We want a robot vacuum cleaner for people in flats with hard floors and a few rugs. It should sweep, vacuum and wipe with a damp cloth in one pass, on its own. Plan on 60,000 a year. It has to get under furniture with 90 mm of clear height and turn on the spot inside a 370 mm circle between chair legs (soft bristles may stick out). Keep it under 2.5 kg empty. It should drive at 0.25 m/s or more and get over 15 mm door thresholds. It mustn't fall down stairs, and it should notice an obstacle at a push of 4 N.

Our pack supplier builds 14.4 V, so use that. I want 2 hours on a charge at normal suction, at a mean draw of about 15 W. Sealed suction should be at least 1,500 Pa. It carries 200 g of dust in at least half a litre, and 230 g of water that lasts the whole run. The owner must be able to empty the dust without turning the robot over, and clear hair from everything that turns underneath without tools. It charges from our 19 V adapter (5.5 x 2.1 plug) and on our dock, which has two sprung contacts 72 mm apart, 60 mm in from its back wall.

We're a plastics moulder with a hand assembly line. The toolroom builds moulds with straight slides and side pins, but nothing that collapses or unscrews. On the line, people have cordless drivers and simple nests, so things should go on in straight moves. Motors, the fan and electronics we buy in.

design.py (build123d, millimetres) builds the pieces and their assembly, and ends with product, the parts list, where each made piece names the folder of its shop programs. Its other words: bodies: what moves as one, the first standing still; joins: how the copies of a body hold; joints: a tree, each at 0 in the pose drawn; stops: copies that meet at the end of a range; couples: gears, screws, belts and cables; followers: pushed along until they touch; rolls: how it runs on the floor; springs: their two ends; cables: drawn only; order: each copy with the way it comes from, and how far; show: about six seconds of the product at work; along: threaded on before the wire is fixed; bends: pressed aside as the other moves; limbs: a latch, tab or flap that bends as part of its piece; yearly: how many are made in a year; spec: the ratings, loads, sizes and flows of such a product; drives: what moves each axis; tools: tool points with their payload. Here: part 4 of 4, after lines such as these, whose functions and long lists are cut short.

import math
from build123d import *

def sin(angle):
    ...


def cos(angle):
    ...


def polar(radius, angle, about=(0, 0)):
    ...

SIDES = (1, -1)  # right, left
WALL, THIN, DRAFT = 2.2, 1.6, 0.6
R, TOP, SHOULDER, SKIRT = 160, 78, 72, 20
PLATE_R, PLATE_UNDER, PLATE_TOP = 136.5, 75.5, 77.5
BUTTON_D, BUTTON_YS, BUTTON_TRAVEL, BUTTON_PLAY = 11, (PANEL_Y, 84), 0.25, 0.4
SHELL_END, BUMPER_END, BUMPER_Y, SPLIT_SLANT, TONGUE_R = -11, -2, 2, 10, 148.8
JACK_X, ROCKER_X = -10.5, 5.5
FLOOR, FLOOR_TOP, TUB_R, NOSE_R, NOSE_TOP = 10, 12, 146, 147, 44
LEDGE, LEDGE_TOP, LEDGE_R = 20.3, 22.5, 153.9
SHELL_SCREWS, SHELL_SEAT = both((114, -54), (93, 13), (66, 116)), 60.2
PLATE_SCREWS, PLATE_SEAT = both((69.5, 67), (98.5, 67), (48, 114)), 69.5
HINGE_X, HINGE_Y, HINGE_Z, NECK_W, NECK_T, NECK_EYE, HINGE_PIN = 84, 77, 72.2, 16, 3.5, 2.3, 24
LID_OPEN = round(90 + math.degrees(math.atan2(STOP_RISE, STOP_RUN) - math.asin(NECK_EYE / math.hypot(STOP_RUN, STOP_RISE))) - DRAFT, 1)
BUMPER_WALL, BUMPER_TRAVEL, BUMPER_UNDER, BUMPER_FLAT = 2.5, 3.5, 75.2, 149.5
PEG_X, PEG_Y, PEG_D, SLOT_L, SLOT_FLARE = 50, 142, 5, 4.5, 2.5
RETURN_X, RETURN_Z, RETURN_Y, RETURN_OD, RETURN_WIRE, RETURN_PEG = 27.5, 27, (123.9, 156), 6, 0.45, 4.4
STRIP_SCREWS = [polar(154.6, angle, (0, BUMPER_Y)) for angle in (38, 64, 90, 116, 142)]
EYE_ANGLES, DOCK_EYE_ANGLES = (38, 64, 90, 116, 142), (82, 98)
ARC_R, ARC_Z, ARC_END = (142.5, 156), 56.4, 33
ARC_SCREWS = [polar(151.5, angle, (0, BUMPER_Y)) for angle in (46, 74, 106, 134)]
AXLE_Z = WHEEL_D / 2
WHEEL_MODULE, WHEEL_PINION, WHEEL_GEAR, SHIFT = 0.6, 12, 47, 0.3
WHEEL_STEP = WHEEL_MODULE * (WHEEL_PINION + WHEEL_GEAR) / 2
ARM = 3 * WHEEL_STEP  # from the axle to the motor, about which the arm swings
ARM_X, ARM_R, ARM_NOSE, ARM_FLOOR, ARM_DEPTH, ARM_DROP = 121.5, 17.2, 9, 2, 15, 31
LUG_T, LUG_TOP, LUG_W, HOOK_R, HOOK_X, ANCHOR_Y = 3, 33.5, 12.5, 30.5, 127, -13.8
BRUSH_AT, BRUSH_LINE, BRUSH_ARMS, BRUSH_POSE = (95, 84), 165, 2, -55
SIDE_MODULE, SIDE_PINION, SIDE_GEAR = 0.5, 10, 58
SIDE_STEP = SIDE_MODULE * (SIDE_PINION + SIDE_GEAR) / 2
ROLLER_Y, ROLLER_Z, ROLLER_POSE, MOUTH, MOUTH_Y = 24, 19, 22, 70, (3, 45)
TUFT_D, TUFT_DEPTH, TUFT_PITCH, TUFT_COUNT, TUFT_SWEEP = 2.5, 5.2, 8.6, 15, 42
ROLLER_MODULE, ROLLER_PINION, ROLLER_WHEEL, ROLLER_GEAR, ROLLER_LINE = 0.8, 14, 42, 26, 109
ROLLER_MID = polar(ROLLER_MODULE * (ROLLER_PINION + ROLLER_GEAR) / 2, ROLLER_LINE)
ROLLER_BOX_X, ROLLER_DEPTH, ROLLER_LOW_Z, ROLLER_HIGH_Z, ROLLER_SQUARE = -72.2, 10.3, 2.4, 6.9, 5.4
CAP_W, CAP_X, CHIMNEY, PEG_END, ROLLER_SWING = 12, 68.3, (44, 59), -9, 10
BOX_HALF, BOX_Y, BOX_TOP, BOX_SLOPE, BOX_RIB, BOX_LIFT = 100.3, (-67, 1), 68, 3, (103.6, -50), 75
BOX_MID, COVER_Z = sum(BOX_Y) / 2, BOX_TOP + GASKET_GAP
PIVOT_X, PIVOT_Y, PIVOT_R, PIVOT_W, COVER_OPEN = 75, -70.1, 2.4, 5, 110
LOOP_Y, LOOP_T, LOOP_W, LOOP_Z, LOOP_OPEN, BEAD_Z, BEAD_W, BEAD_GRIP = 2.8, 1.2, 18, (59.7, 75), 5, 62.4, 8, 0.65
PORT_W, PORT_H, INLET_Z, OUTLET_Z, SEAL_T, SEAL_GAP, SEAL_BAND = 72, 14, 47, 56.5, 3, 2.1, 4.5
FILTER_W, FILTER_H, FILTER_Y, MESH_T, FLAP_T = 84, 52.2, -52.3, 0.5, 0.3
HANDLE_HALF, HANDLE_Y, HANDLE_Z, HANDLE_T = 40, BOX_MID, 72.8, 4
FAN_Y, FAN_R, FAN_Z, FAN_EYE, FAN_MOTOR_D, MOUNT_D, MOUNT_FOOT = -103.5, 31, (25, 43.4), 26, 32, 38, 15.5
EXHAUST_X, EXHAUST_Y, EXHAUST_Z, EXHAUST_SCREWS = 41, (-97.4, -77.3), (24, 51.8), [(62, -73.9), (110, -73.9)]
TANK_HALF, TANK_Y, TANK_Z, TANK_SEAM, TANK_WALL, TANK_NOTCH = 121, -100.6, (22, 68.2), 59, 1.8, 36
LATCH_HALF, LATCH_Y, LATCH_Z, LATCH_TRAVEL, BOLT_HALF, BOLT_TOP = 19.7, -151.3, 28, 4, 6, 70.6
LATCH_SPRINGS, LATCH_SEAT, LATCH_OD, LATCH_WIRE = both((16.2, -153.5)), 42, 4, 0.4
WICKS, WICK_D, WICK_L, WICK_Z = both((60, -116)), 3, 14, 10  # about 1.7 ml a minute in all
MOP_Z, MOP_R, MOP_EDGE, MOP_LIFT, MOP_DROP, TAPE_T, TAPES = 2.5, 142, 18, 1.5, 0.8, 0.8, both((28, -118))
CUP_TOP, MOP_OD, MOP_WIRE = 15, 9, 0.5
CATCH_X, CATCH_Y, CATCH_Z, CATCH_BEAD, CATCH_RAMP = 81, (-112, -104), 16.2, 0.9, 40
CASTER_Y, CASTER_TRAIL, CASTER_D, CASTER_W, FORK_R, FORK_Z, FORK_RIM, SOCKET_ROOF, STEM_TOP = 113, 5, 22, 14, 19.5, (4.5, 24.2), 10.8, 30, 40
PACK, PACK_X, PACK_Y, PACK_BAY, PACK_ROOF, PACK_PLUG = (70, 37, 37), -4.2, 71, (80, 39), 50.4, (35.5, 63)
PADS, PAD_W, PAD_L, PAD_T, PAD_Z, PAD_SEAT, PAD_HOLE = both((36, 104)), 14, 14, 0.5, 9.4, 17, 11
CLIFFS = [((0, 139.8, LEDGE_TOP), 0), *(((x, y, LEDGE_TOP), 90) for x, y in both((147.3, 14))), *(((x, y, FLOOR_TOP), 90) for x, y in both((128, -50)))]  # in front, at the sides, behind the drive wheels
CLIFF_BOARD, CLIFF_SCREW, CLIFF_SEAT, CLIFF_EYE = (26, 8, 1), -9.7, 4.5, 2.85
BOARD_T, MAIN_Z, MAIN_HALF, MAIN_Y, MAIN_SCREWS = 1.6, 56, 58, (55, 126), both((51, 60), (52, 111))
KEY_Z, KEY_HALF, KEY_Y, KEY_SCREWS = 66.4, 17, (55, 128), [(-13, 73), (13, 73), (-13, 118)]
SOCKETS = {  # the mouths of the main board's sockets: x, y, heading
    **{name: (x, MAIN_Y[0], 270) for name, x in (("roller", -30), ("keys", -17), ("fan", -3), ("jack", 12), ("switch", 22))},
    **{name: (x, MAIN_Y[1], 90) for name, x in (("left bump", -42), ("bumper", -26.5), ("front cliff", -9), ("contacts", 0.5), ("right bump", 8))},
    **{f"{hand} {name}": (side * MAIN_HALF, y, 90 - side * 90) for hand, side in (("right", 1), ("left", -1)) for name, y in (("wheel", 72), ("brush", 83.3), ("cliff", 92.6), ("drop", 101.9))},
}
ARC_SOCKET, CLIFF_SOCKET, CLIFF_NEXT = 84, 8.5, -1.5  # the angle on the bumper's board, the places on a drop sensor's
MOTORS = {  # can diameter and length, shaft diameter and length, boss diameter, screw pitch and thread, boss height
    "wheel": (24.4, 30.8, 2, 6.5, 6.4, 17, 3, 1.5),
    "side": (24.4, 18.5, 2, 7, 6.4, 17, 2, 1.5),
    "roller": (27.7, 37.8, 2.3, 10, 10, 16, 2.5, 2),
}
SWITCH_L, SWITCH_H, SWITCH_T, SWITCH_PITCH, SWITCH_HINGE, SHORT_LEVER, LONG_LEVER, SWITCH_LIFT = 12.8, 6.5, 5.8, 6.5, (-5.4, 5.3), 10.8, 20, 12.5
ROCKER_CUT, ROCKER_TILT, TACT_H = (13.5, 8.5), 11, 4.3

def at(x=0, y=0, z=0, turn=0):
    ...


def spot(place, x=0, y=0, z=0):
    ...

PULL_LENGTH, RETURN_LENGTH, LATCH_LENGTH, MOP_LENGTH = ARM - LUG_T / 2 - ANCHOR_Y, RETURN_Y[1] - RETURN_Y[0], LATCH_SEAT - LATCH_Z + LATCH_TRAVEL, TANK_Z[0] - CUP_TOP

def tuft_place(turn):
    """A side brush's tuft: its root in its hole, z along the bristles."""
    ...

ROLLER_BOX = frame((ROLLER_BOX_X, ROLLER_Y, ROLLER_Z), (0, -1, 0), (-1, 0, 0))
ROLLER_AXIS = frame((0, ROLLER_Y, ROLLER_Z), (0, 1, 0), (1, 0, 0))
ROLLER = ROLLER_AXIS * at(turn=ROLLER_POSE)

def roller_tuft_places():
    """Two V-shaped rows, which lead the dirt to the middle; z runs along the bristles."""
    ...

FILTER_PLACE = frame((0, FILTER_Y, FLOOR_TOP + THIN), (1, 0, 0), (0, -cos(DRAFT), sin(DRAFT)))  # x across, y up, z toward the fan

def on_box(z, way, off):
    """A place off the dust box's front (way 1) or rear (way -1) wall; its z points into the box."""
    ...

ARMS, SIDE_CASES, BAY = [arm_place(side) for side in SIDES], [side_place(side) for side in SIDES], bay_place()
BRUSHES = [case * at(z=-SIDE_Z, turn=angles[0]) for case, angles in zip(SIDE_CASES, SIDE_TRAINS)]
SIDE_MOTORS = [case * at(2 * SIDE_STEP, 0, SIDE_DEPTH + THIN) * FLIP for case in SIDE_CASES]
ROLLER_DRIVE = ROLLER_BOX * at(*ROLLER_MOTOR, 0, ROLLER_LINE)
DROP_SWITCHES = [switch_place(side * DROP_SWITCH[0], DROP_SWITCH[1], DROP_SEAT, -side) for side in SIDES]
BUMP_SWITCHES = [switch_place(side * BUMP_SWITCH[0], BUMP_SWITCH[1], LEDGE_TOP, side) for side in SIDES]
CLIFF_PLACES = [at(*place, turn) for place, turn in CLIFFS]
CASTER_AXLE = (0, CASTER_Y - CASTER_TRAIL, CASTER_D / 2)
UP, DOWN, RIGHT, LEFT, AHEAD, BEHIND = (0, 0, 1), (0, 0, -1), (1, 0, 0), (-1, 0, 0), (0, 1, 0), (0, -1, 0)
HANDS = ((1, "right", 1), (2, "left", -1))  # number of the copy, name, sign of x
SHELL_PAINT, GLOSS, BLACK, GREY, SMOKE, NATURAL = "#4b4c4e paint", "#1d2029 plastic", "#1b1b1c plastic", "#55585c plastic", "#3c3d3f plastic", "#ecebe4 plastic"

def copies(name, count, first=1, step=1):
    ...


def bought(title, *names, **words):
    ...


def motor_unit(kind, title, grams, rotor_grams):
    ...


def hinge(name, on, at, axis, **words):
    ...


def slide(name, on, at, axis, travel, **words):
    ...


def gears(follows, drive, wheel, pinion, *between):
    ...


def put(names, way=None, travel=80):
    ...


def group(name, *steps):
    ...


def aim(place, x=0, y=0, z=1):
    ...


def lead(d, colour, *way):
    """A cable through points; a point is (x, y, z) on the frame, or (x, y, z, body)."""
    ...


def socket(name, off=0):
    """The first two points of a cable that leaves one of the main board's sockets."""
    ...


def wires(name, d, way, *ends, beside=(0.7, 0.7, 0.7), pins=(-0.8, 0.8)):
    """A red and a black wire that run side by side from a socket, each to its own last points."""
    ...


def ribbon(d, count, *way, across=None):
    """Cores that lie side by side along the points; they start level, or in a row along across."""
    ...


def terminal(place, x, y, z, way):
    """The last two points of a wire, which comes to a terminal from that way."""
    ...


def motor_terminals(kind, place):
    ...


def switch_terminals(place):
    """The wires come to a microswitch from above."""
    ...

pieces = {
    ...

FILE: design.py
    **bought("ORING 3.2x0.8", "Caster grip ring"),
    **bought("MAGNET 5x2", "Lid magnet", "Deck magnet"),
    **bought("BEARING 688", "Drive bearing outer ring", "Drive bearing inner ring"),
    **bought("BEARING 683", "End bearing outer ring", "End bearing inner ring"),

    **bought("JACK 5.5x2.1", "Charging socket", finish=BLACK),
    **bought("ISO4035 M8x1", "Socket nut"),
    **bought("sintered bronze bush 4 x 8 x 4", "Axle bush", finish="bronze", material="sintered bronze", grams=1),
    **motor_unit("wheel", "DC motor 370, 12 V 4 W, 5400 rpm, with brass pinion, Hall encoder and suppression capacitors", 51, 2.2),
    **motor_unit("side", "DC motor 320, 12 V 1.5 W, 5000 rpm, with brass pinion and suppression capacitors", 29, 1.2),
    **motor_unit("roller", "DC motor 385, 14.4 V 9 W, 6800 rpm, with suppression capacitors", 75, 1.5),
    **bought("brass motor pinion, module 0.8, 14 teeth, bore 2.3", "Roller pinion", finish="brass", material="brass", grams=3.4),
    **bought("brushless fan motor with scroll 62, 14.4 V 20 W, 18000 rpm, 1800 Pa, cooled by its own air, with driver and speed signal", "Fan", finish=BLACK, material="PBT", grams=85),
    **bought("brushless fan motor with scroll 62, 14.4 V 20 W, 18000 rpm, 1800 Pa, cooled by its own air, with driver and speed signal", "Fan impeller", finish=NATURAL, material="PBT", grams=25),
    **bought("Li-ion battery pack 4S 18650, 14.4 V 2.6 Ah, 8 A, with protection board and thermistor", "Battery", finish="#2a5caa plastic", material="lithium cells", grams=190),
    **bought("subminiature microswitch with lever, 13 x 6, 3 A", "Wheel drop switch", finish=BLACK, material="PBT", grams=0.7),
    **bought("subminiature microswitch with lever, 13 x 6, 3 A", "Wheel drop switch lever", finish="stainless steel", material="stainless steel", grams=0.1),
    **bought("subminiature microswitch with long lever, 13 x 6, 3 A", "Bumper switch", finish=BLACK, material="PBT", grams=0.7),
    **bought("subminiature microswitch with long lever, 13 x 6, 3 A", "Bumper switch lever", finish="stainless steel", material="stainless steel", grams=0.15),
    **bought("rectangular rocker switch 15 x 10.5, cut-out 13.5 x 8.5, 1-pole, 3 A", "Power switch", finish=BLACK, material="PA6", grams=1.6),
    **bought("rectangular rocker switch 15 x 10.5, cut-out 13.5 x 8.5, 1-pole, 3 A", "Power switch rocker", finish=BLACK, material="PA6", grams=0.4),
    **bought("tactile switch 6 x 6 x 4.3, surface mount, 1.6 N", "Tactile switch", finish=BLACK, material="PA6", grams=0.2),
    **bought("tactile switch 6 x 6 x 4.3, surface mount, 1.6 N", "Tactile switch plunger", finish=BLACK, material="PA6", grams=0.05),
    **bought("nylon bristle tuft 2.2 x 61, filament 0.2", "Side brush tuft", finish=BLACK, material="nylon bristles", grams=0.2, flexible=True),
    **bought("nylon bristle tuft 2.5 x 13, filament 0.15", "Roller tuft", finish="#c9cbcd plastic", material="nylon bristles", grams=0.06, flexible=True),
    **bought("pleated HEPA filter paper 81 x 49 x 6.6", "Pleated filter", finish="white paper", material="paper", grams=3),
    **bought("felt washer 7 x 11 x 1", "Felt washer", finish="grey felt", material="felt", grams=0.02),
    **bought("polyester felt wick 3 x 14", "Wick", finish="white felt", material="felt", grams=0.02),
    **bought("self-adhesive hook tape 16 x 40", "Hook tape", finish="black fabric", material="fabric", grams=0.4),
}

bodies = {
    "frame": ["Chassis-1"],
    "lid": ["Lid-1", *copies("Lid pin", 2), *copies("Lid magnet", 2)],
    "bumper": ["Bumper-1", "Bumper window-1", "Bumper guard-1", "Bumper strip-1", "Bumper board-1", *copies("Eye hood", len(EYE_ANGLES)), *copies("Strip screw", len(STRIP_SCREWS)), *copies("Bumper board screw", len(ARC_SCREWS))],
    "tank": ["Tank body-1", "Tank cover-1", "Tank plug-1", *copies("Wick", 2), *copies("Latch spring", 2), *copies("Mop spring", 2)],
    "tank latch": ["Tank latch-1"],
    "mop": ["Mop plate-1", "Mop cloth-1", *copies("Hook tape", 2)],
    "dust box": ["Dust box-1", "Inlet flap-1", "Filter frame-1", "Filter mesh-1", "Pleated filter-1", "Filter gasket-1", *copies("Cover pin", 2)],
    "box cover": ["Dust box cover-1", "Cover gasket-1", *copies("Handle pin", 2)],
    "box handle": ["Box handle-1"],
    "power switch": ["Power switch rocker-1"],
    "caster swivel": ["Caster fork-1", "Caster stem-1", "Caster grip ring-1", "Caster pin-1"],
    "caster roller": ["Caster roller-1"],
    "fan": ["Fan impeller-1"],
    "roller brush": ["Roller output gear-1", "Drive bearing inner ring-1", "Roller core-1", "Roller pin-1", "End bearing inner ring-1", *copies("Roller end", 2), *copies("Roller blade", 2), *copies("Roller tuft", 2 * TUFT_COUNT)],
    "roller gear": ["Roller compound gear-1"],
    "roller rotor": ["Roller motor rotor-1", "Roller pinion-1"],
}

joins = [
    ["Control panel-1", "Front plate-1", "glue"], ["Lamp lens-1", "Front plate-1", "glue"], ["Bumper window-1", "Bumper-1", "glue"], ["Bumper guard-1", "Bumper-1", "glue"],
    *([name, "Bumper board-1", "glue"] for name in copies("Eye hood", len(EYE_ANGLES))),
    ["Power switch-1", "Switch bay-1", "snap"], ["Tank cover-1", "Tank body-1", "weld"], ["Tank plug-1", "Tank cover-1", "press"], ["Battery pad-1", "Chassis-1", "glue"],
    ["Caster stem-1", "Caster fork-1", "press"], ["Caster pin-1", "Caster fork-1", "press"],
    ["Roller pinion-1", "Roller motor rotor-1", "press"],  # with the shaft's rear end on the anvil
    ["Roller gear pin-1", "Roller gear case-1", "press"],
    ["Drive bearing outer ring-1", "Roller gear case-1", "press"], ["Drive bearing inner ring-1", "Roller output gear-1", "press"],
    ["Roller pin-1", "Roller end-1", "press"], ["End bearing inner ring-1", "Roller pin-1", "press"], ["End bearing outer ring-1", "Bearing cap-1", "press"],
    *([name, "Roller core-1", "glue"] for name in copies("Roller end", 2) + copies("Roller blade", 2)),
    *([name, "Roller core-1", "press"] for name in copies("Roller tuft", 2 * TUFT_COUNT)),  # the tufting machine anchors each tuft with a wire staple
    ["Roller guard-1", "Chassis-1", "snap"], ["Scraper-1", "Roller guard-1", "glue"],
    ["Cover gasket-1", "Dust box cover-1", "glue"], ["Filter gasket-1", "Filter frame-1", "glue"], ["Inlet flap-1", "Dust box-1", "glue"], ["Filter mesh-1", "Filter frame-1", "glue"], ["Pleated filter-1", "Filter frame-1", "glue"],
    ["Port seal-1", "Roller housing-1", "glue"], ["Port seal-2", "Fan duct-1", "glue"], ["Fan seal-1", "Fan duct-1", "glue"], ["Fan mount-1", "Chassis-1", "press"], ["Fan-1", "Fan mount-1", "press"],
]

joints = [
    hinge("lid", "frame", (0, HINGE_Y, HINGE_Z), LEFT, range=[0, LID_OPEN]),
    slide("bumper", "frame", (0, PEG_Y, LEDGE_TOP), BEHIND, BUMPER_TRAVEL),  # a hit on a flank swings it about the far peg instead
    slide("tank", "frame", (0, -125, TANK_Z[0]), BEHIND, 70, comes_out=True, after={"tank latch": LATCH_TRAVEL}),
    slide("tank latch", "tank", (0, LATCH_Y, LATCH_SEAT), DOWN, LATCH_TRAVEL),
    slide("mop", "tank", (0, WICKS[0][1], CUP_TOP), UP, MOP_LIFT, range=[-MOP_DROP, MOP_LIFT]),  # two springs press the cloth down with about 3 N; the plate clips off for dry work
    slide("dust box", "frame", (0, BOX_MID, BOX_TOP), UP, BOX_LIFT, comes_out=True, lifts_off=True, after={"lid": LID_OPEN}),
    hinge("box cover", "dust box", (0, PIVOT_Y, BOX_TOP), RIGHT, range=[0, COVER_OPEN], after={"lid": LID_OPEN, "dust box": BOX_LIFT, "box latch": LOOP_OPEN}),
    hinge("box handle", "box cover", (0, HANDLE_Y, HANDLE_Z), LEFT, range=[0, 180], after={"lid": LID_OPEN}),
    hinge("power switch", "frame", spot(BAY, ROCKER_X, 0, 0.75), UP, range=[0, 2 * ROCKER_TILT], holds_by=["Power switch rocker-1", "Power switch-1"]),
    hinge("caster swivel", "frame", (0, CASTER_Y, SOCKET_ROOF), UP),
    hinge("caster roller", "caster swivel", CASTER_AXLE, LEFT),
    hinge("fan", "frame", (0, FAN_Y, FAN_Z[0]), DOWN),
    hinge("roller brush", "frame", spot(ROLLER_AXIS), LEFT),
    hinge("roller gear", "frame", spot(ROLLER_BOX, *ROLLER_MID), LEFT),
    hinge("roller rotor", "frame", spot(ROLLER_DRIVE), LEFT),
]
stops = [
    {"joint": "lid", "at": 0, "between": ["Lid-1", "Upper shell-1"]}, {"joint": "lid", "at": LID_OPEN, "between": ["Lid-1", "Front plate-1"]},
    *({"joint": "bumper", "at": end, "between": ["Bumper strip-1", "Chassis-1"]} for end in (0, BUMPER_TRAVEL)),
    {"joint": "tank", "at": 0, "between": ["Tank body-1", "Chassis-1"]},
    {"joint": "tank latch", "at": 0, "between": ["Tank latch-1", "Tank cover-1"]}, {"joint": "tank latch", "at": LATCH_TRAVEL, "between": ["Tank latch-1", "Tank body-1"]},
    {"joint": "mop", "at": -MOP_DROP, "between": ["right mop hook", "Tank body-1"]}, {"joint": "mop", "at": MOP_LIFT, "between": ["Mop plate-1", "Tank body-1"]},
    {"joint": "box cover", "at": COVER_OPEN, "between": ["Dust box cover-1", "Dust box-1"]},
    {"joint": "dust box", "at": 0, "between": ["Dust box-1", "Chassis-1"]},
    *({"joint": "box handle", "at": end, "between": ["Box handle-1", "Dust box cover-1"]} for end in (0, 180)),
]
couples = [
    gears("roller gear", "roller brush", ROLLER_GEAR, ROLLER_PINION, "Roller compound gear-1", "Roller output gear-1"),
    gears("roller rotor", "roller gear", ROLLER_WHEEL, ROLLER_PINION, "Roller pinion-1", "Roller compound gear-1"),
]
drives = [
    {"joint": "roller brush", "by": ["Roller motor-1", "Roller motor rotor-1"], "rated": 0.05, "peak": 0.2, "speed": 1200 * 6},
    {"joint": "fan", "by": ["Fan-1", "Fan impeller-1"], "rated": 0.007, "peak": 0.015, "speed": 18000 * 6},
]
limbs = [
    {"name": "inlet flap", "of": "Inlet flap-1", "box": [[-PORT_W, -PORT_H, -1], [PORT_W, PORT_H / 2 + 3, 1]], "at": spot(on_box(INLET_Z, 1, -THIN), 0, PORT_H / 2 + 3, FLAP_T / 2), "axis": LEFT, "range": [0, 45]},
    {"name": "box latch", "of": "Dust box cover-1", "box": [[-LOOP_W, LOOP_Y - 0.4, LOOP_Z[0] - 1], [LOOP_W, LOOP_Y + 6, LOOP_Z[1] - LOOP_T]], "at": (0, LOOP_Y + LOOP_T / 2, LOOP_Z[1] - LOOP_T), "axis": RIGHT, "range": [0, LOOP_OPEN]},
    *({"name": f"{hand} mop hook", "of": "Mop plate-1", "box": [[side * (CATCH_X + 1.5) - 1.5, CATCH_Y[0] - 0.2, MOP_Z + 2.1], [side * (CATCH_X + 1.5) + 1.5, CATCH_Y[1] + 0.2, TANK_Z[0]]],
       "at": (side * (CATCH_X + 2), sum(CATCH_Y) / 2, MOP_Z + 2.1), "axis": (0, side, 0), "range": [0, 4.5]} for _, hand, side in HANDS),
]
followers, springs, units = [], [], []

for n, name, y in zip((1, 2), ("start", "home"), BUTTON_YS):
    button, switch, plunger = f"Button-{n}", f"Tactile switch-{n}", f"Tactile switch plunger-{n}"
    bodies.update({f"{name} button": [button], f"{name} switch": [plunger]})
    joints += [slide(f"{name} button", "frame", (0, y, PLATE_UNDER), DOWN, BUTTON_TRAVEL, range=[-BUTTON_PLAY, BUTTON_TRAVEL]), slide(f"{name} switch", "frame", (0, y, KEY_Z + TACT_H), DOWN, BUTTON_TRAVEL)]
    joins.append([switch, "Button board-1", "solder"])
    followers.append({"joint": f"{name} switch", "between": [plunger, button], "toward": -1})

for n, hand, side in HANDS:
    case, hood, arm, side_case = f"{hand.title()} arm case-1", f"{hand.title()} wheel housing-1", ARMS[n - 1], SIDE_CASES[n - 1]
    first, second = copies("Wheel compound gear", 2, n, 2)
    pair = lambda piece, count=2: copies(piece, count, n, 2)
    inward, outward = (-side, 0, 0), (side, 0, 0)
    bodies.update({
        f"{hand} suspension": [case, f"Arm cover-{n}", f"Wheel motor-{n}", *pair("Arm cover screw"), *pair("Wheel motor screw, nylon patch"), *pair("Wheel gear pin"), *pair("Axle bush")],
        f"{hand} wheel": [f"Wheel axle-{n}", f"Wheel output gear-{n}", f"Wheel hub-{n}", f"Tyre-{n}"],
        f"{hand} second gear": [second], f"{hand} first gear": [first], f"{hand} wheel rotor": [f"Wheel motor rotor-{n}"],
        f"{hand} side brush": [f"Side output gear-{n}", f"Side brush hub-{n}", f"Felt washer-{n}", *pair("Side brush tuft", BRUSH_ARMS)],
        f"{hand} side gear": [f"Side compound gear-{n}"], f"{hand} side rotor": [f"Side motor rotor-{n}"],
        f"{hand} drop switch": [f"Wheel drop switch lever-{n}"], f"{hand} bumper switch": [f"Bumper switch lever-{n}"],
    })
    joins += [
        [f"Lid pin-{n}", "Lid-1", "press"], [f"Lid magnet-{n}", "Lid-1", "glue"], [f"Deck magnet-{n}", "Upper shell-1", "glue"], [f"Handle pin-{n}", "Dust box cover-1", "press"], [f"Cover pin-{n}", "Dust box-1", "press"],
        [f"Wick-{n}", "Tank body-1", "press"], [f"Hook tape-{n}", "Mop plate-1", "glue"],
        [f"Hook tape-{n}", "Mop cloth-1", "sew"],  # no thread: the hooks grip the cloth, which peels off for washing
        *([piece, case, "press"] for piece in pair("Wheel gear pin") + pair("Axle bush")),
        [f"Wheel output gear-{n}", f"Wheel axle-{n}", "press"], [f"Wheel hub-{n}", f"Wheel axle-{n}", "press"], [f"Tyre-{n}", f"Wheel hub-{n}", "overmould"],
        [f"Side gear pin-{n}", f"Side gear case-{n}", "press"],
        [f"Side brush hub-{n}", f"Side output gear-{n}", "press"],  # the owner pulls it off to clear hair
        [f"Felt washer-{n}", f"Side brush hub-{n}", "glue"],  # so that it isn't lost then
        *([tuft, f"Side brush hub-{n}", "press"] for tuft in pair("Side brush tuft", BRUSH_ARMS)),  # each is anchored with a wire staple
    ]
    joints += [
        hinge(f"{hand} suspension", "frame", spot(arm, ARM), RIGHT, range=[0, ARM_DROP], lifted=True),
        *(hinge(f"{hand} {name}", f"{hand} suspension", spot(arm, k * WHEEL_STEP), LEFT) for k, name in enumerate(("wheel", "second gear", "first gear", "wheel rotor"))),
        *(hinge(f"{hand} {name}", "frame", spot(side_case, k * SIDE_STEP), (0, 0, side)) for k, name in enumerate(("side brush", "side gear", "side rotor"))),
        *(hinge(f"{hand} {name}", "frame", spot(place, *SWITCH_HINGE, SWITCH_T / 2), aim(place, z=-1), range=[0, SWITCH_LIFT - 2]) for name, place in (("drop switch", DROP_SWITCHES[n - 1]), ("bumper switch", BUMP_SWITCHES[n - 1]))),
    ]
    stops += [{"joint": f"{hand} suspension", "at": end, "between": [case, hood]} for end in (0, ARM_DROP)]
    couples += [
        gears(f"{hand} second gear", f"{hand} wheel", WHEEL_GEAR, WHEEL_PINION, second, f"Wheel output gear-{n}"),
        gears(f"{hand} first gear", f"{hand} second gear", WHEEL_GEAR, WHEEL_PINION, first, second),
        gears(f"{hand} wheel rotor", f"{hand} first gear", WHEEL_GEAR, WHEEL_PINION, f"Wheel motor rotor-{n}", first),
        gears(f"{hand} side gear", f"{hand} side brush", SIDE_GEAR, SIDE_PINION, f"Side compound gear-{n}", f"Side output gear-{n}"),
        gears(f"{hand} side rotor", f"{hand} side gear", SIDE_GEAR, SIDE_PINION, f"Side motor rotor-{n}", f"Side compound gear-{n}"),
    ]
    drives += [
        {"joint": f"{hand} wheel", "by": [f"Wheel motor-{n}", f"Wheel motor rotor-{n}"], "rated": 0.1, "peak": 0.5, "speed": 85 * 6},
        {"joint": f"{hand} side brush", "by": [f"Side motor-{n}", f"Side motor rotor-{n}"], "rated": 0.03, "peak": 0.12, "speed": 150 * 6},
    ]
    followers += [
        {"joint": f"{hand} drop switch", "between": [f"Wheel drop switch lever-{n}", case], "toward": -1},
        {"joint": f"{hand} bumper switch", "between": [f"Bumper switch lever-{n}", "Bumper strip-1"], "toward": -1},
    ]
    springs += [
        {"copy": f"Wheel spring-{n}", "from": ["frame", (side * HOOK_X, ANCHOR_Y, AXLE_Z + HOOK_R)], "to": [f"{hand} suspension", (side * HOOK_X, ANCHOR_Y + PULL_LENGTH, AXLE_Z + HOOK_R)]},
        {"copy": f"Bumper spring-{n}", "from": ["frame", (side * RETURN_X, RETURN_Y[0], RETURN_Z)], "to": ["bumper", (side * RETURN_X, RETURN_Y[1], RETURN_Z)]},
        {"copy": f"Latch spring-{n}", "from": ["tank", (*LATCH_SPRINGS[n - 1], LATCH_Z - LATCH_TRAVEL)], "to": ["tank latch", (*LATCH_SPRINGS[n - 1], LATCH_SEAT)]},
        {"copy": f"Mop spring-{n}", "from": ["mop", (*WICKS[n - 1], CUP_TOP)], "to": ["tank", (*WICKS[n - 1], TANK_Z[0])]},
    ]
    units += [
        group(f"{hand} side motor unit", put(f"Side gear cover-{n}"), put([f"Side motor-{n}", f"Side motor rotor-{n}"], UP, 20), put(pair("Side motor screw, nylon patch"), DOWN, 15)),
        group(f"{hand} side drive", put(f"Side gear case-{n}"), put(f"Side gear pin-{n}", UP, 20), put(f"Side output gear-{n}", UP, 25), put(f"Side compound gear-{n}", UP, 20), put(f"@{hand} side motor unit", UP, 20)),
        put(f"@{hand} side drive", UP), put(pair("Side gear screw"), UP),
        group(f"{hand} tyred wheel", put(f"Wheel hub-{n}"), {"put": [f"Tyre-{n}"], "in_place": "poured"}),  # injected over the hub
        group(f"{hand} wheel module", put(case), put(f"Axle bush-{n}", inward, 30), put(f"Axle bush-{n + 2}", outward, 25), put([f"Wheel motor-{n}", f"Wheel motor rotor-{n}"], inward, 40),
              put([*pair("Wheel motor screw, nylon patch"), *pair("Wheel gear pin")], outward, 25), put(f"Wheel axle-{n}", outward, 40), put(first, outward, 25), put(second, outward, 25),
              put(f"Wheel output gear-{n}", outward, 20), put(f"Arm cover-{n}", outward, 20), put(pair("Arm cover screw"), outward, 20), put(f"@{hand} tyred wheel", inward, 30)),
        put(f"@{hand} wheel module", UP), put(hood, UP), put(pair("Wheel housing screw", 3), UP), put([f"Wheel drop switch-{n}", f"Wheel drop switch lever-{n}"], UP, 30), put(f"Drop switch screw-{n}", UP, 30), put(f"Wheel spring-{n}", UP, 30),
        put([f"Bumper switch-{n}", f"Bumper switch lever-{n}"], UP), put(f"Bumper switch screw-{n}", UP),
    ]


def tufting(name, places, first=1, step=1):
    return [put(tuft, aim(place), 15) for tuft, place in zip(copies(name, len(places), first, step), places)]


order = [
    put("Chassis-1"),
    put(copies("Drop sensor window", len(CLIFFS)) + copies("Charging contact", 2), UP), put(copies("Drop sensor board", len(CLIFFS)), UP), put(copies("Drop sensor screw", len(CLIFFS)) + copies("Contact screw", 2), UP),
    group("caster", put("Caster fork-1"), put("Caster stem-1", DOWN, 40), put("Caster roller-1", DOWN, 30), put("Caster pin-1", RIGHT, 40), put("Caster grip ring-1", UP, 15)),
    group("switch panel", put("Switch bay-1"), put("Charging socket-1", aim(BAY), 25), put("Socket nut-1", aim(BAY, z=-1), 20), put(["Power switch-1", "Power switch rocker-1"], aim(BAY), 30)),
    put("@switch panel", UP),
    *units,
    group("roller drive", put("Roller gear case-1"), put(["Drive bearing outer ring-1", "Drive bearing inner ring-1"], RIGHT, 15), put(["Roller motor-1", "Roller motor rotor-1"], RIGHT, 20),
          put([*copies("Roller motor screw, nylon patch", 2), "Roller pinion-1", "Roller gear pin-1", "Roller output gear-1"], LEFT, 30), put("Roller compound gear-1", LEFT, 20), put("Roller gear cover-1", LEFT, 15), put(copies("Roller cover screw", 2), LEFT, 15)),
    group("roller", put("Roller core-1"), *tufting("Roller tuft", [ROLLER * place for place in roller_tuft_places()]), put("Roller blade-1", aim(ROLLER, 0, 1, 0), 15), put("Roller blade-2", aim(ROLLER, 0, -1, 0), 15),
          put("Roller end-1", RIGHT, 25), put("Roller end-2", LEFT, 25), put("Roller pin-1", RIGHT, 30), put(["End bearing outer ring-1", "End bearing inner ring-1"], RIGHT, 15), put("Bearing cap-1", RIGHT, 15)),
    group("roller unit", put("Roller housing-1"), put("Port seal-1", BEHIND, 15), put("@roller drive", LEFT, 50)),
    put("@roller unit", UP), put(copies("Roller unit screw", 4), UP),
    put("Fan mount-1", UP), put(["Fan-1", "Fan impeller-1"], UP), put("Exhaust duct-1", UP), put(copies("Exhaust duct screw", 2), UP),
    group("sealed duct", put("Fan duct-1"), put("Fan seal-1", DOWN, 15), put("Port seal-2", AHEAD, 15)),
    put("@sealed duct", UP), put(copies("Fan duct screw", 2), UP),
    put("Main board-1", UP, 40), put(copies("Main board screw", 4), UP, 40),
    group("filter", put("Filter frame-1"), put("Filter mesh-1", aim(FILTER_PLACE), 20), put("Pleated filter-1", aim(FILTER_PLACE), 20), put("Filter gasket-1", aim(FILTER_PLACE), 20)),
    group("box top", put("Dust box cover-1"), put("Cover gasket-1", DOWN, 25), put("Box handle-1", UP, 15), put("Handle pin-1", RIGHT, 20), put("Handle pin-2", LEFT, 20)),
    group("box", put("Dust box-1"), {"put": ["Inlet flap-1"], "path": [(0, -5, 0), (0, 0, 50)]}, put("@filter", aim(FILTER_PLACE, 0, 1, 0)), put("@box top", UP, 30),
          put("Cover pin-1", RIGHT, 30), put("Cover pin-2", LEFT, 30)),
    put("@box", UP),
    group("mop", put("Mop plate-1"), put(copies("Hook tape", 2), DOWN, 15), put("Mop cloth-1", DOWN, 15)),
    group("mop tank", put("Tank body-1"), put(copies("Latch spring", 2), UP, 50), put("Tank latch-1", UP, 50), put("Tank cover-1", UP, 30), put("Tank plug-1", UP, 15), put(copies("Wick", 2), DOWN, 30),
          put(copies("Mop spring", 2), DOWN, 25), put("@mop", DOWN, 30)),
    put("@mop tank", BEHIND),
    group("hinged lid", put("Lid-1"), put(copies("Lid magnet", 2), DOWN, 15), put("Lid pin-1", RIGHT, 30), put("Lid pin-2", LEFT, 30)),
    group("fascia", put("Front plate-1"), put("Control panel-1", UP, 15), put("Lamp lens-1", DOWN, 15)),
    group("keys", put("Button board-1"), *(put([f"Tactile switch-{n}", f"Tactile switch plunger-{n}"], UP, 15) for n in (1, 2))),
    group("top", put("Upper shell-1"), put(copies("Deck magnet", 2), DOWN, 60), put("@hinged lid", UP, 40), put("@fascia", UP, 20), put(copies("Plate screw", len(PLATE_SCREWS)) + copies("Button", 2), DOWN, 60),
          put("@keys", DOWN, 60), put(copies("Button board screw", 3), DOWN, 60)),
    put("@top", UP), put(copies("Shell screw", len(SHELL_SCREWS)), DOWN),
    group("eyes", put("Bumper board-1"), put(copies("Eye hood", len(EYE_ANGLES)), DOWN, 15)),
    group("front", put("Bumper-1"), put(["Bumper window-1", "Bumper guard-1"], AHEAD, 150), {"put": ["@eyes"], "path": [(0, 0, -12), (0, -170, 0)]}, put(copies("Bumper board screw", len(ARC_SCREWS)), DOWN, 50)),
    put(copies("Bumper spring", 2), AHEAD, 40), put("@front", AHEAD, 180), put("Bumper strip-1", DOWN, 40), put(copies("Strip screw", len(STRIP_SCREWS)), DOWN, 30),
    put("Battery pad-1", DOWN), put("Battery-1", DOWN), put("Battery door-1", DOWN, 30), put(copies("Door screw", 2), DOWN, 30),
    put("@caster", DOWN, 50),
    {"put": ["@roller"], "turn": {"at": (ROLLER_BOX_X + 4.2, ROLLER_Y, ROLLER_Z - 6.5), "axis": AHEAD, "angle": ROLLER_SWING}, "path": [(5 * cos(ROLLER_SWING), 0, -5 * sin(ROLLER_SWING)), (0, 0, -50)]},
    group("guard", put("Roller guard-1"), put("Scraper-1", AHEAD, 10)), put("@guard", DOWN, 30),
    *(group(f"{hand} brush", put(f"Side brush hub-{n}"), *tufting("Side brush tuft", [BRUSHES[n - 1] * tuft_place(k * 360 / BRUSH_ARMS) for k in range(BRUSH_ARMS)], n, 2), put(f"Felt washer-{n}", UP, 10)) for n, hand, _ in HANDS),
    put("@right brush", DOWN, 20), put("@left brush", DOWN, 20),
]

# Rails: VBAT, 12 to 16.8 V and 5.6 A at most (fan 1.4, roller 2.2, wheels 1.4, side brushes 0.5, logic 0.1), from the battery through an 8 A plug, a 7 A fuse and a MOSFET;
#   the power switch carries only that MOSFET's gate current, and cuts all drives; there is no stop button. 3.3 V, 0.5 A, from a converter that VBAT or the adapter feeds.
#   19 V, 0.6 A, from the charging socket or the two contacts through a 1.5 A fuse to a CN3704, which charges with 0.5 A up to 16.8 V; the controller reads the pack's thermistor and can stop it.
# Wheel motors: a DRV8870 each, 0.7 A at most; two cores to the motor and four to its encoder. Roller motor: a DRV8870, 2.2 A at most, two wires to a 3 A plug.
# Side brush motors: a resettable fuse and a diode each, one MOSFET and a shunt that shows a jam; two wires each, and the left socket has its poles crossed.
# Fan: VBAT, ground, speed input and speed signal to its own driver. Battery: plus, thermistor, minus, to a socket in its bay. Bumper and wheel drop switches: two wires to an input each.
# Drop sensors: 3.3 V, emitter, signal to an analog input, ground; the side ones pass these on to the rear ones, whose signal comes back on a fifth core. Bumper board: ten cores for five eyes and two dock receivers. Button board: five cores.
OVER_WHEEL = [(100, 24, 65), (120, 24, 68.3), (134, 20, 68.3), (139.5, 6, 63), (139.5, -14, 59)]
# The leads to the top and to the bumper lie in loops about 200 long: each is plugged in before its cover goes on.
KEYS_LOOP = [(-15, 45, 56), (-8, 43, 50), (10, 43, 48), (62, 43, 48), (69, 37.5, 48), (62, 32, 48), (18, 32, 50), (6, 34, 56), (1, 42, 63)]
BUMPER_LOOP = [(-32, 136, 61), *((*polar(141, angle), z) for angle, z in ((108, 61.5), (117, 61.5), (126, 61.5), (135, 61.5), (136.5, 64), (135, 66.5), (126, 66.5), (117, 66.5), (108, 66.5), (101, 65.5)))]
OVER_ENCODER = [(-82, 61, 35.5), (-86.5, 55, 42), (-88, 48, 41.5), (-88, 45, 36.5)]  # the left wheel's black wire keeps clear of the roller's gear case
BEHIND_BAY = [terminal(BAY, x, y, z, DOWN) for x, y, z in ((ROCKER_X, 0, -16), (ROCKER_X - 5, 0, -16), (JACK_X, 1.5, -13), (JACK_X, -1.5, -13))]
cables = [
    *ribbon(1.8, 3, (*PACK_PLUG, MAIN_Z - 8), *((PACK_PLUG[0], y, z) for y, z in ((PACK_PLUG[1], 38), (63.5, 26), (72, 20.5), (81, 26), (82, 35), (78, 41))), (PACK_X + PACK[0] / 2 - 0.3, 71, 41), across=RIGHT),
    *wires("switch", 1.2, [(28, 40, 63), (60, 29, 63), *OVER_WHEEL, (130, -25, 50)], *BEHIND_BAY[:2], beside=(0.7, 0.7, 0)),
    *wires("jack", 1.2, [(17, 41, 60), (60, 25, 60), *((x - 3, y - 3, z) for x, y, z in OVER_WHEEL), (136, -34, 55), (128, -41, 44)], *BEHIND_BAY[2:], beside=(0.7, 0.7, 0)),
    *wires("roller", 1.4, [(-23, 45, 59)], *motor_terminals("roller", ROLLER_DRIVE)),
    *ribbon(1, 4, *socket("fan"), (-8, 32, 61), (-20, 20, 63), (-40, 18, 63.5), (-80, 20, 64.5), *((-x, y - 2, z) for x, y, z in OVER_WHEEL), (-130, -58, 46), (-100, -82, 36), (-48, -84, 31), (*polar(FAN_R - 0.5, 150, (0, FAN_Y)), 29)),
    *ribbon(0.7, 5, *socket("keys"), *KEYS_LOOP, (0, 51, 65), (0, KEY_Y[0] + 2, KEY_Z - 1.4)),
    *ribbon(0.6, 10, *socket("bumper"), *BUMPER_LOOP, (-18, 139.5, 61.5, "bumper"), (*polar(ARC_R[0] + 2, 180 - ARC_SOCKET, (0, BUMPER_Y)), ARC_Z + BOARD_T + 1.4, "bumper")),
    *ribbon(0.7, 4, *socket("front cliff"), (-6, 135, 56), (2, 137, 47), (CLIFF_SOCKET, 139.5, 37), spot(CLIFF_PLACES[0], CLIFF_SOCKET, 0, CLIFF_SEAT + 2)),
    *(lead(1.2, colour, *socket("contacts", -side), (side * 5, 134, 54), (side * 14, 125, 50), (side * 28, 118, 46), (side * 40, 117, 28), (side * (PADS[0][0] + 5), PADS[0][1] + PAD_HOLE, PAD_SEAT + PAD_T)) for side, colour in zip(SIDES, ("red", "black"))),
]
for n, hand, side in HANDS:
    mirrored = lambda *points: [(side * x, y, z) for x, y, z in points]
    motor = ARMS[n - 1] * at(ARM)
    ends = [[(*point, f"{hand} suspension") for point in end] for end in (*motor_terminals("wheel", motor), terminal(motor, 0, -side * 8.5, -MOTORS["wheel"][1] - 1.5, DOWN))]
    if side < 0:
        ends[1][:1] = [(*point, f"{hand} suspension") for point in OVER_ENCODER]
    down = mirrored((70, 74, 56), (75, 73, 44), (76, 66, 34))
    cables += [
        *wires(f"{hand} wheel", 1.1, [(x, y - 3, z) for x, y, z in down], *ends[:2], pins=(-5, -3)),
        *ribbon(0.7, 4, *socket(f"{hand} wheel", 2), *down, *ends[2]),
        *wires(f"{hand} brush", 1.1, mirrored((68, 86, 58), (65, 91, 55)), *motor_terminals("side", SIDE_MOTORS[n - 1])),
        *ribbon(0.7, 5, *socket(f"{hand} cliff"), *mirrored((80, 91, 59), (102, 85, 57), (121, 69, 56), (137.5, 58, 55), (145, 42, 50), (147, 27, 40)), spot(CLIFF_PLACES[n], CLIFF_SOCKET, 0, CLIFF_SEAT + 2)),
        *ribbon(0.7, 4, spot(CLIFF_PLACES[n], CLIFF_NEXT, 0, CLIFF_SEAT + 2), *mirrored((147.3, 11, 33.5), (147, 3, 35), (146, -10, 31), (146, -19, 25.5), (138, -32, 23), (129.5, -40.5, 23)), spot(CLIFF_PLACES[n + 2], CLIFF_SOCKET, 0, CLIFF_SEAT + 2)),
        *wires(f"{hand} drop", 1, mirrored((82, 97, 62), (103, 88, 61), (122, 71, 61), (138, 60, 61), (143, 42, 65), (141, 29, 67)), *switch_terminals(DROP_SWITCHES[n - 1])),
        *wires(f"{hand} bump", 1, [((SOCKETS[f"{hand} bump"][0] + side * 30) / 2, 134, 55), (side * 33, 129, 42)], *switch_terminals(BUMP_SWITCHES[n - 1])),
    ]

product = {
    "name": "Robot vacuum cleaner",
    "yearly": 60000,
    "pieces": pieces,
    "bodies": bodies,
    "joins": joins,
    "joints": joints,
    "stops": stops,
    "couples": couples,
    "followers": followers,
    "drives": drives,
    "springs": springs,
    "tools": [{"on": "Dust box-1", "at": (0, BOX_MID, FLOOR_TOP + THIN), "payload_kg": 0.2}, {"on": "Tank body-1", "at": (0, -145, TANK_Z[0] + TANK_WALL), "payload_kg": 0.23}],  # dust and water
    "limbs": limbs,
    "bends": [[f"Side brush tuft-{n}", arm] for n, hand, _ in HANDS for arm in (f"{hand.title()} arm case-1", f"Arm cover-{n}")],  # a wheel that drops pushes the bristles aside
    "rolls": {"along": AHEAD, "wheels": [["right wheel", "Tyre-1"], ["left wheel", "Tyre-2"], ["caster roller", "Caster roller-1"]]},
    "cables": cables,
    "order": order,
    "show": [
        {"move": {"start button": BUTTON_TRAVEL}, "seconds": 0.3},
        {"move": {"start button": 0}, "light": True, "seconds": 0.3},
        {"move": {"roll": 450, "right side brush": 1800, "left side brush": 1800, "roller brush": 3600, "fan": 7200, "inlet flap": 45}, "seconds": 2.4, "steady": True},
        {"move": {"bumper": BUMPER_TRAVEL, "inlet flap": 0}, "seconds": 0.3},
        {"move": {"roll": 300, "bumper": 0, "caster swivel": 180}, "seconds": 1},
        {"move": {"lid": LID_OPEN}, "seconds": 1},
        {"move": {"box handle": 90, "dust box": 70}, "seconds": 1},
    ],
    "spec": {"size": [2 * R, None, TOP], "grams": 2100, "volts": 14.4, "watts": 15, "run_hours": 2,
             "flows": [{"of": "air", "in": [0, MOUTH_Y[1] - 4, FLOOR + 4], "out": [R - 25, sum(EXHAUST_Y) / 2, sum(EXHAUST_Z) / 2], "open": {"inlet flap": 45}}]},
}
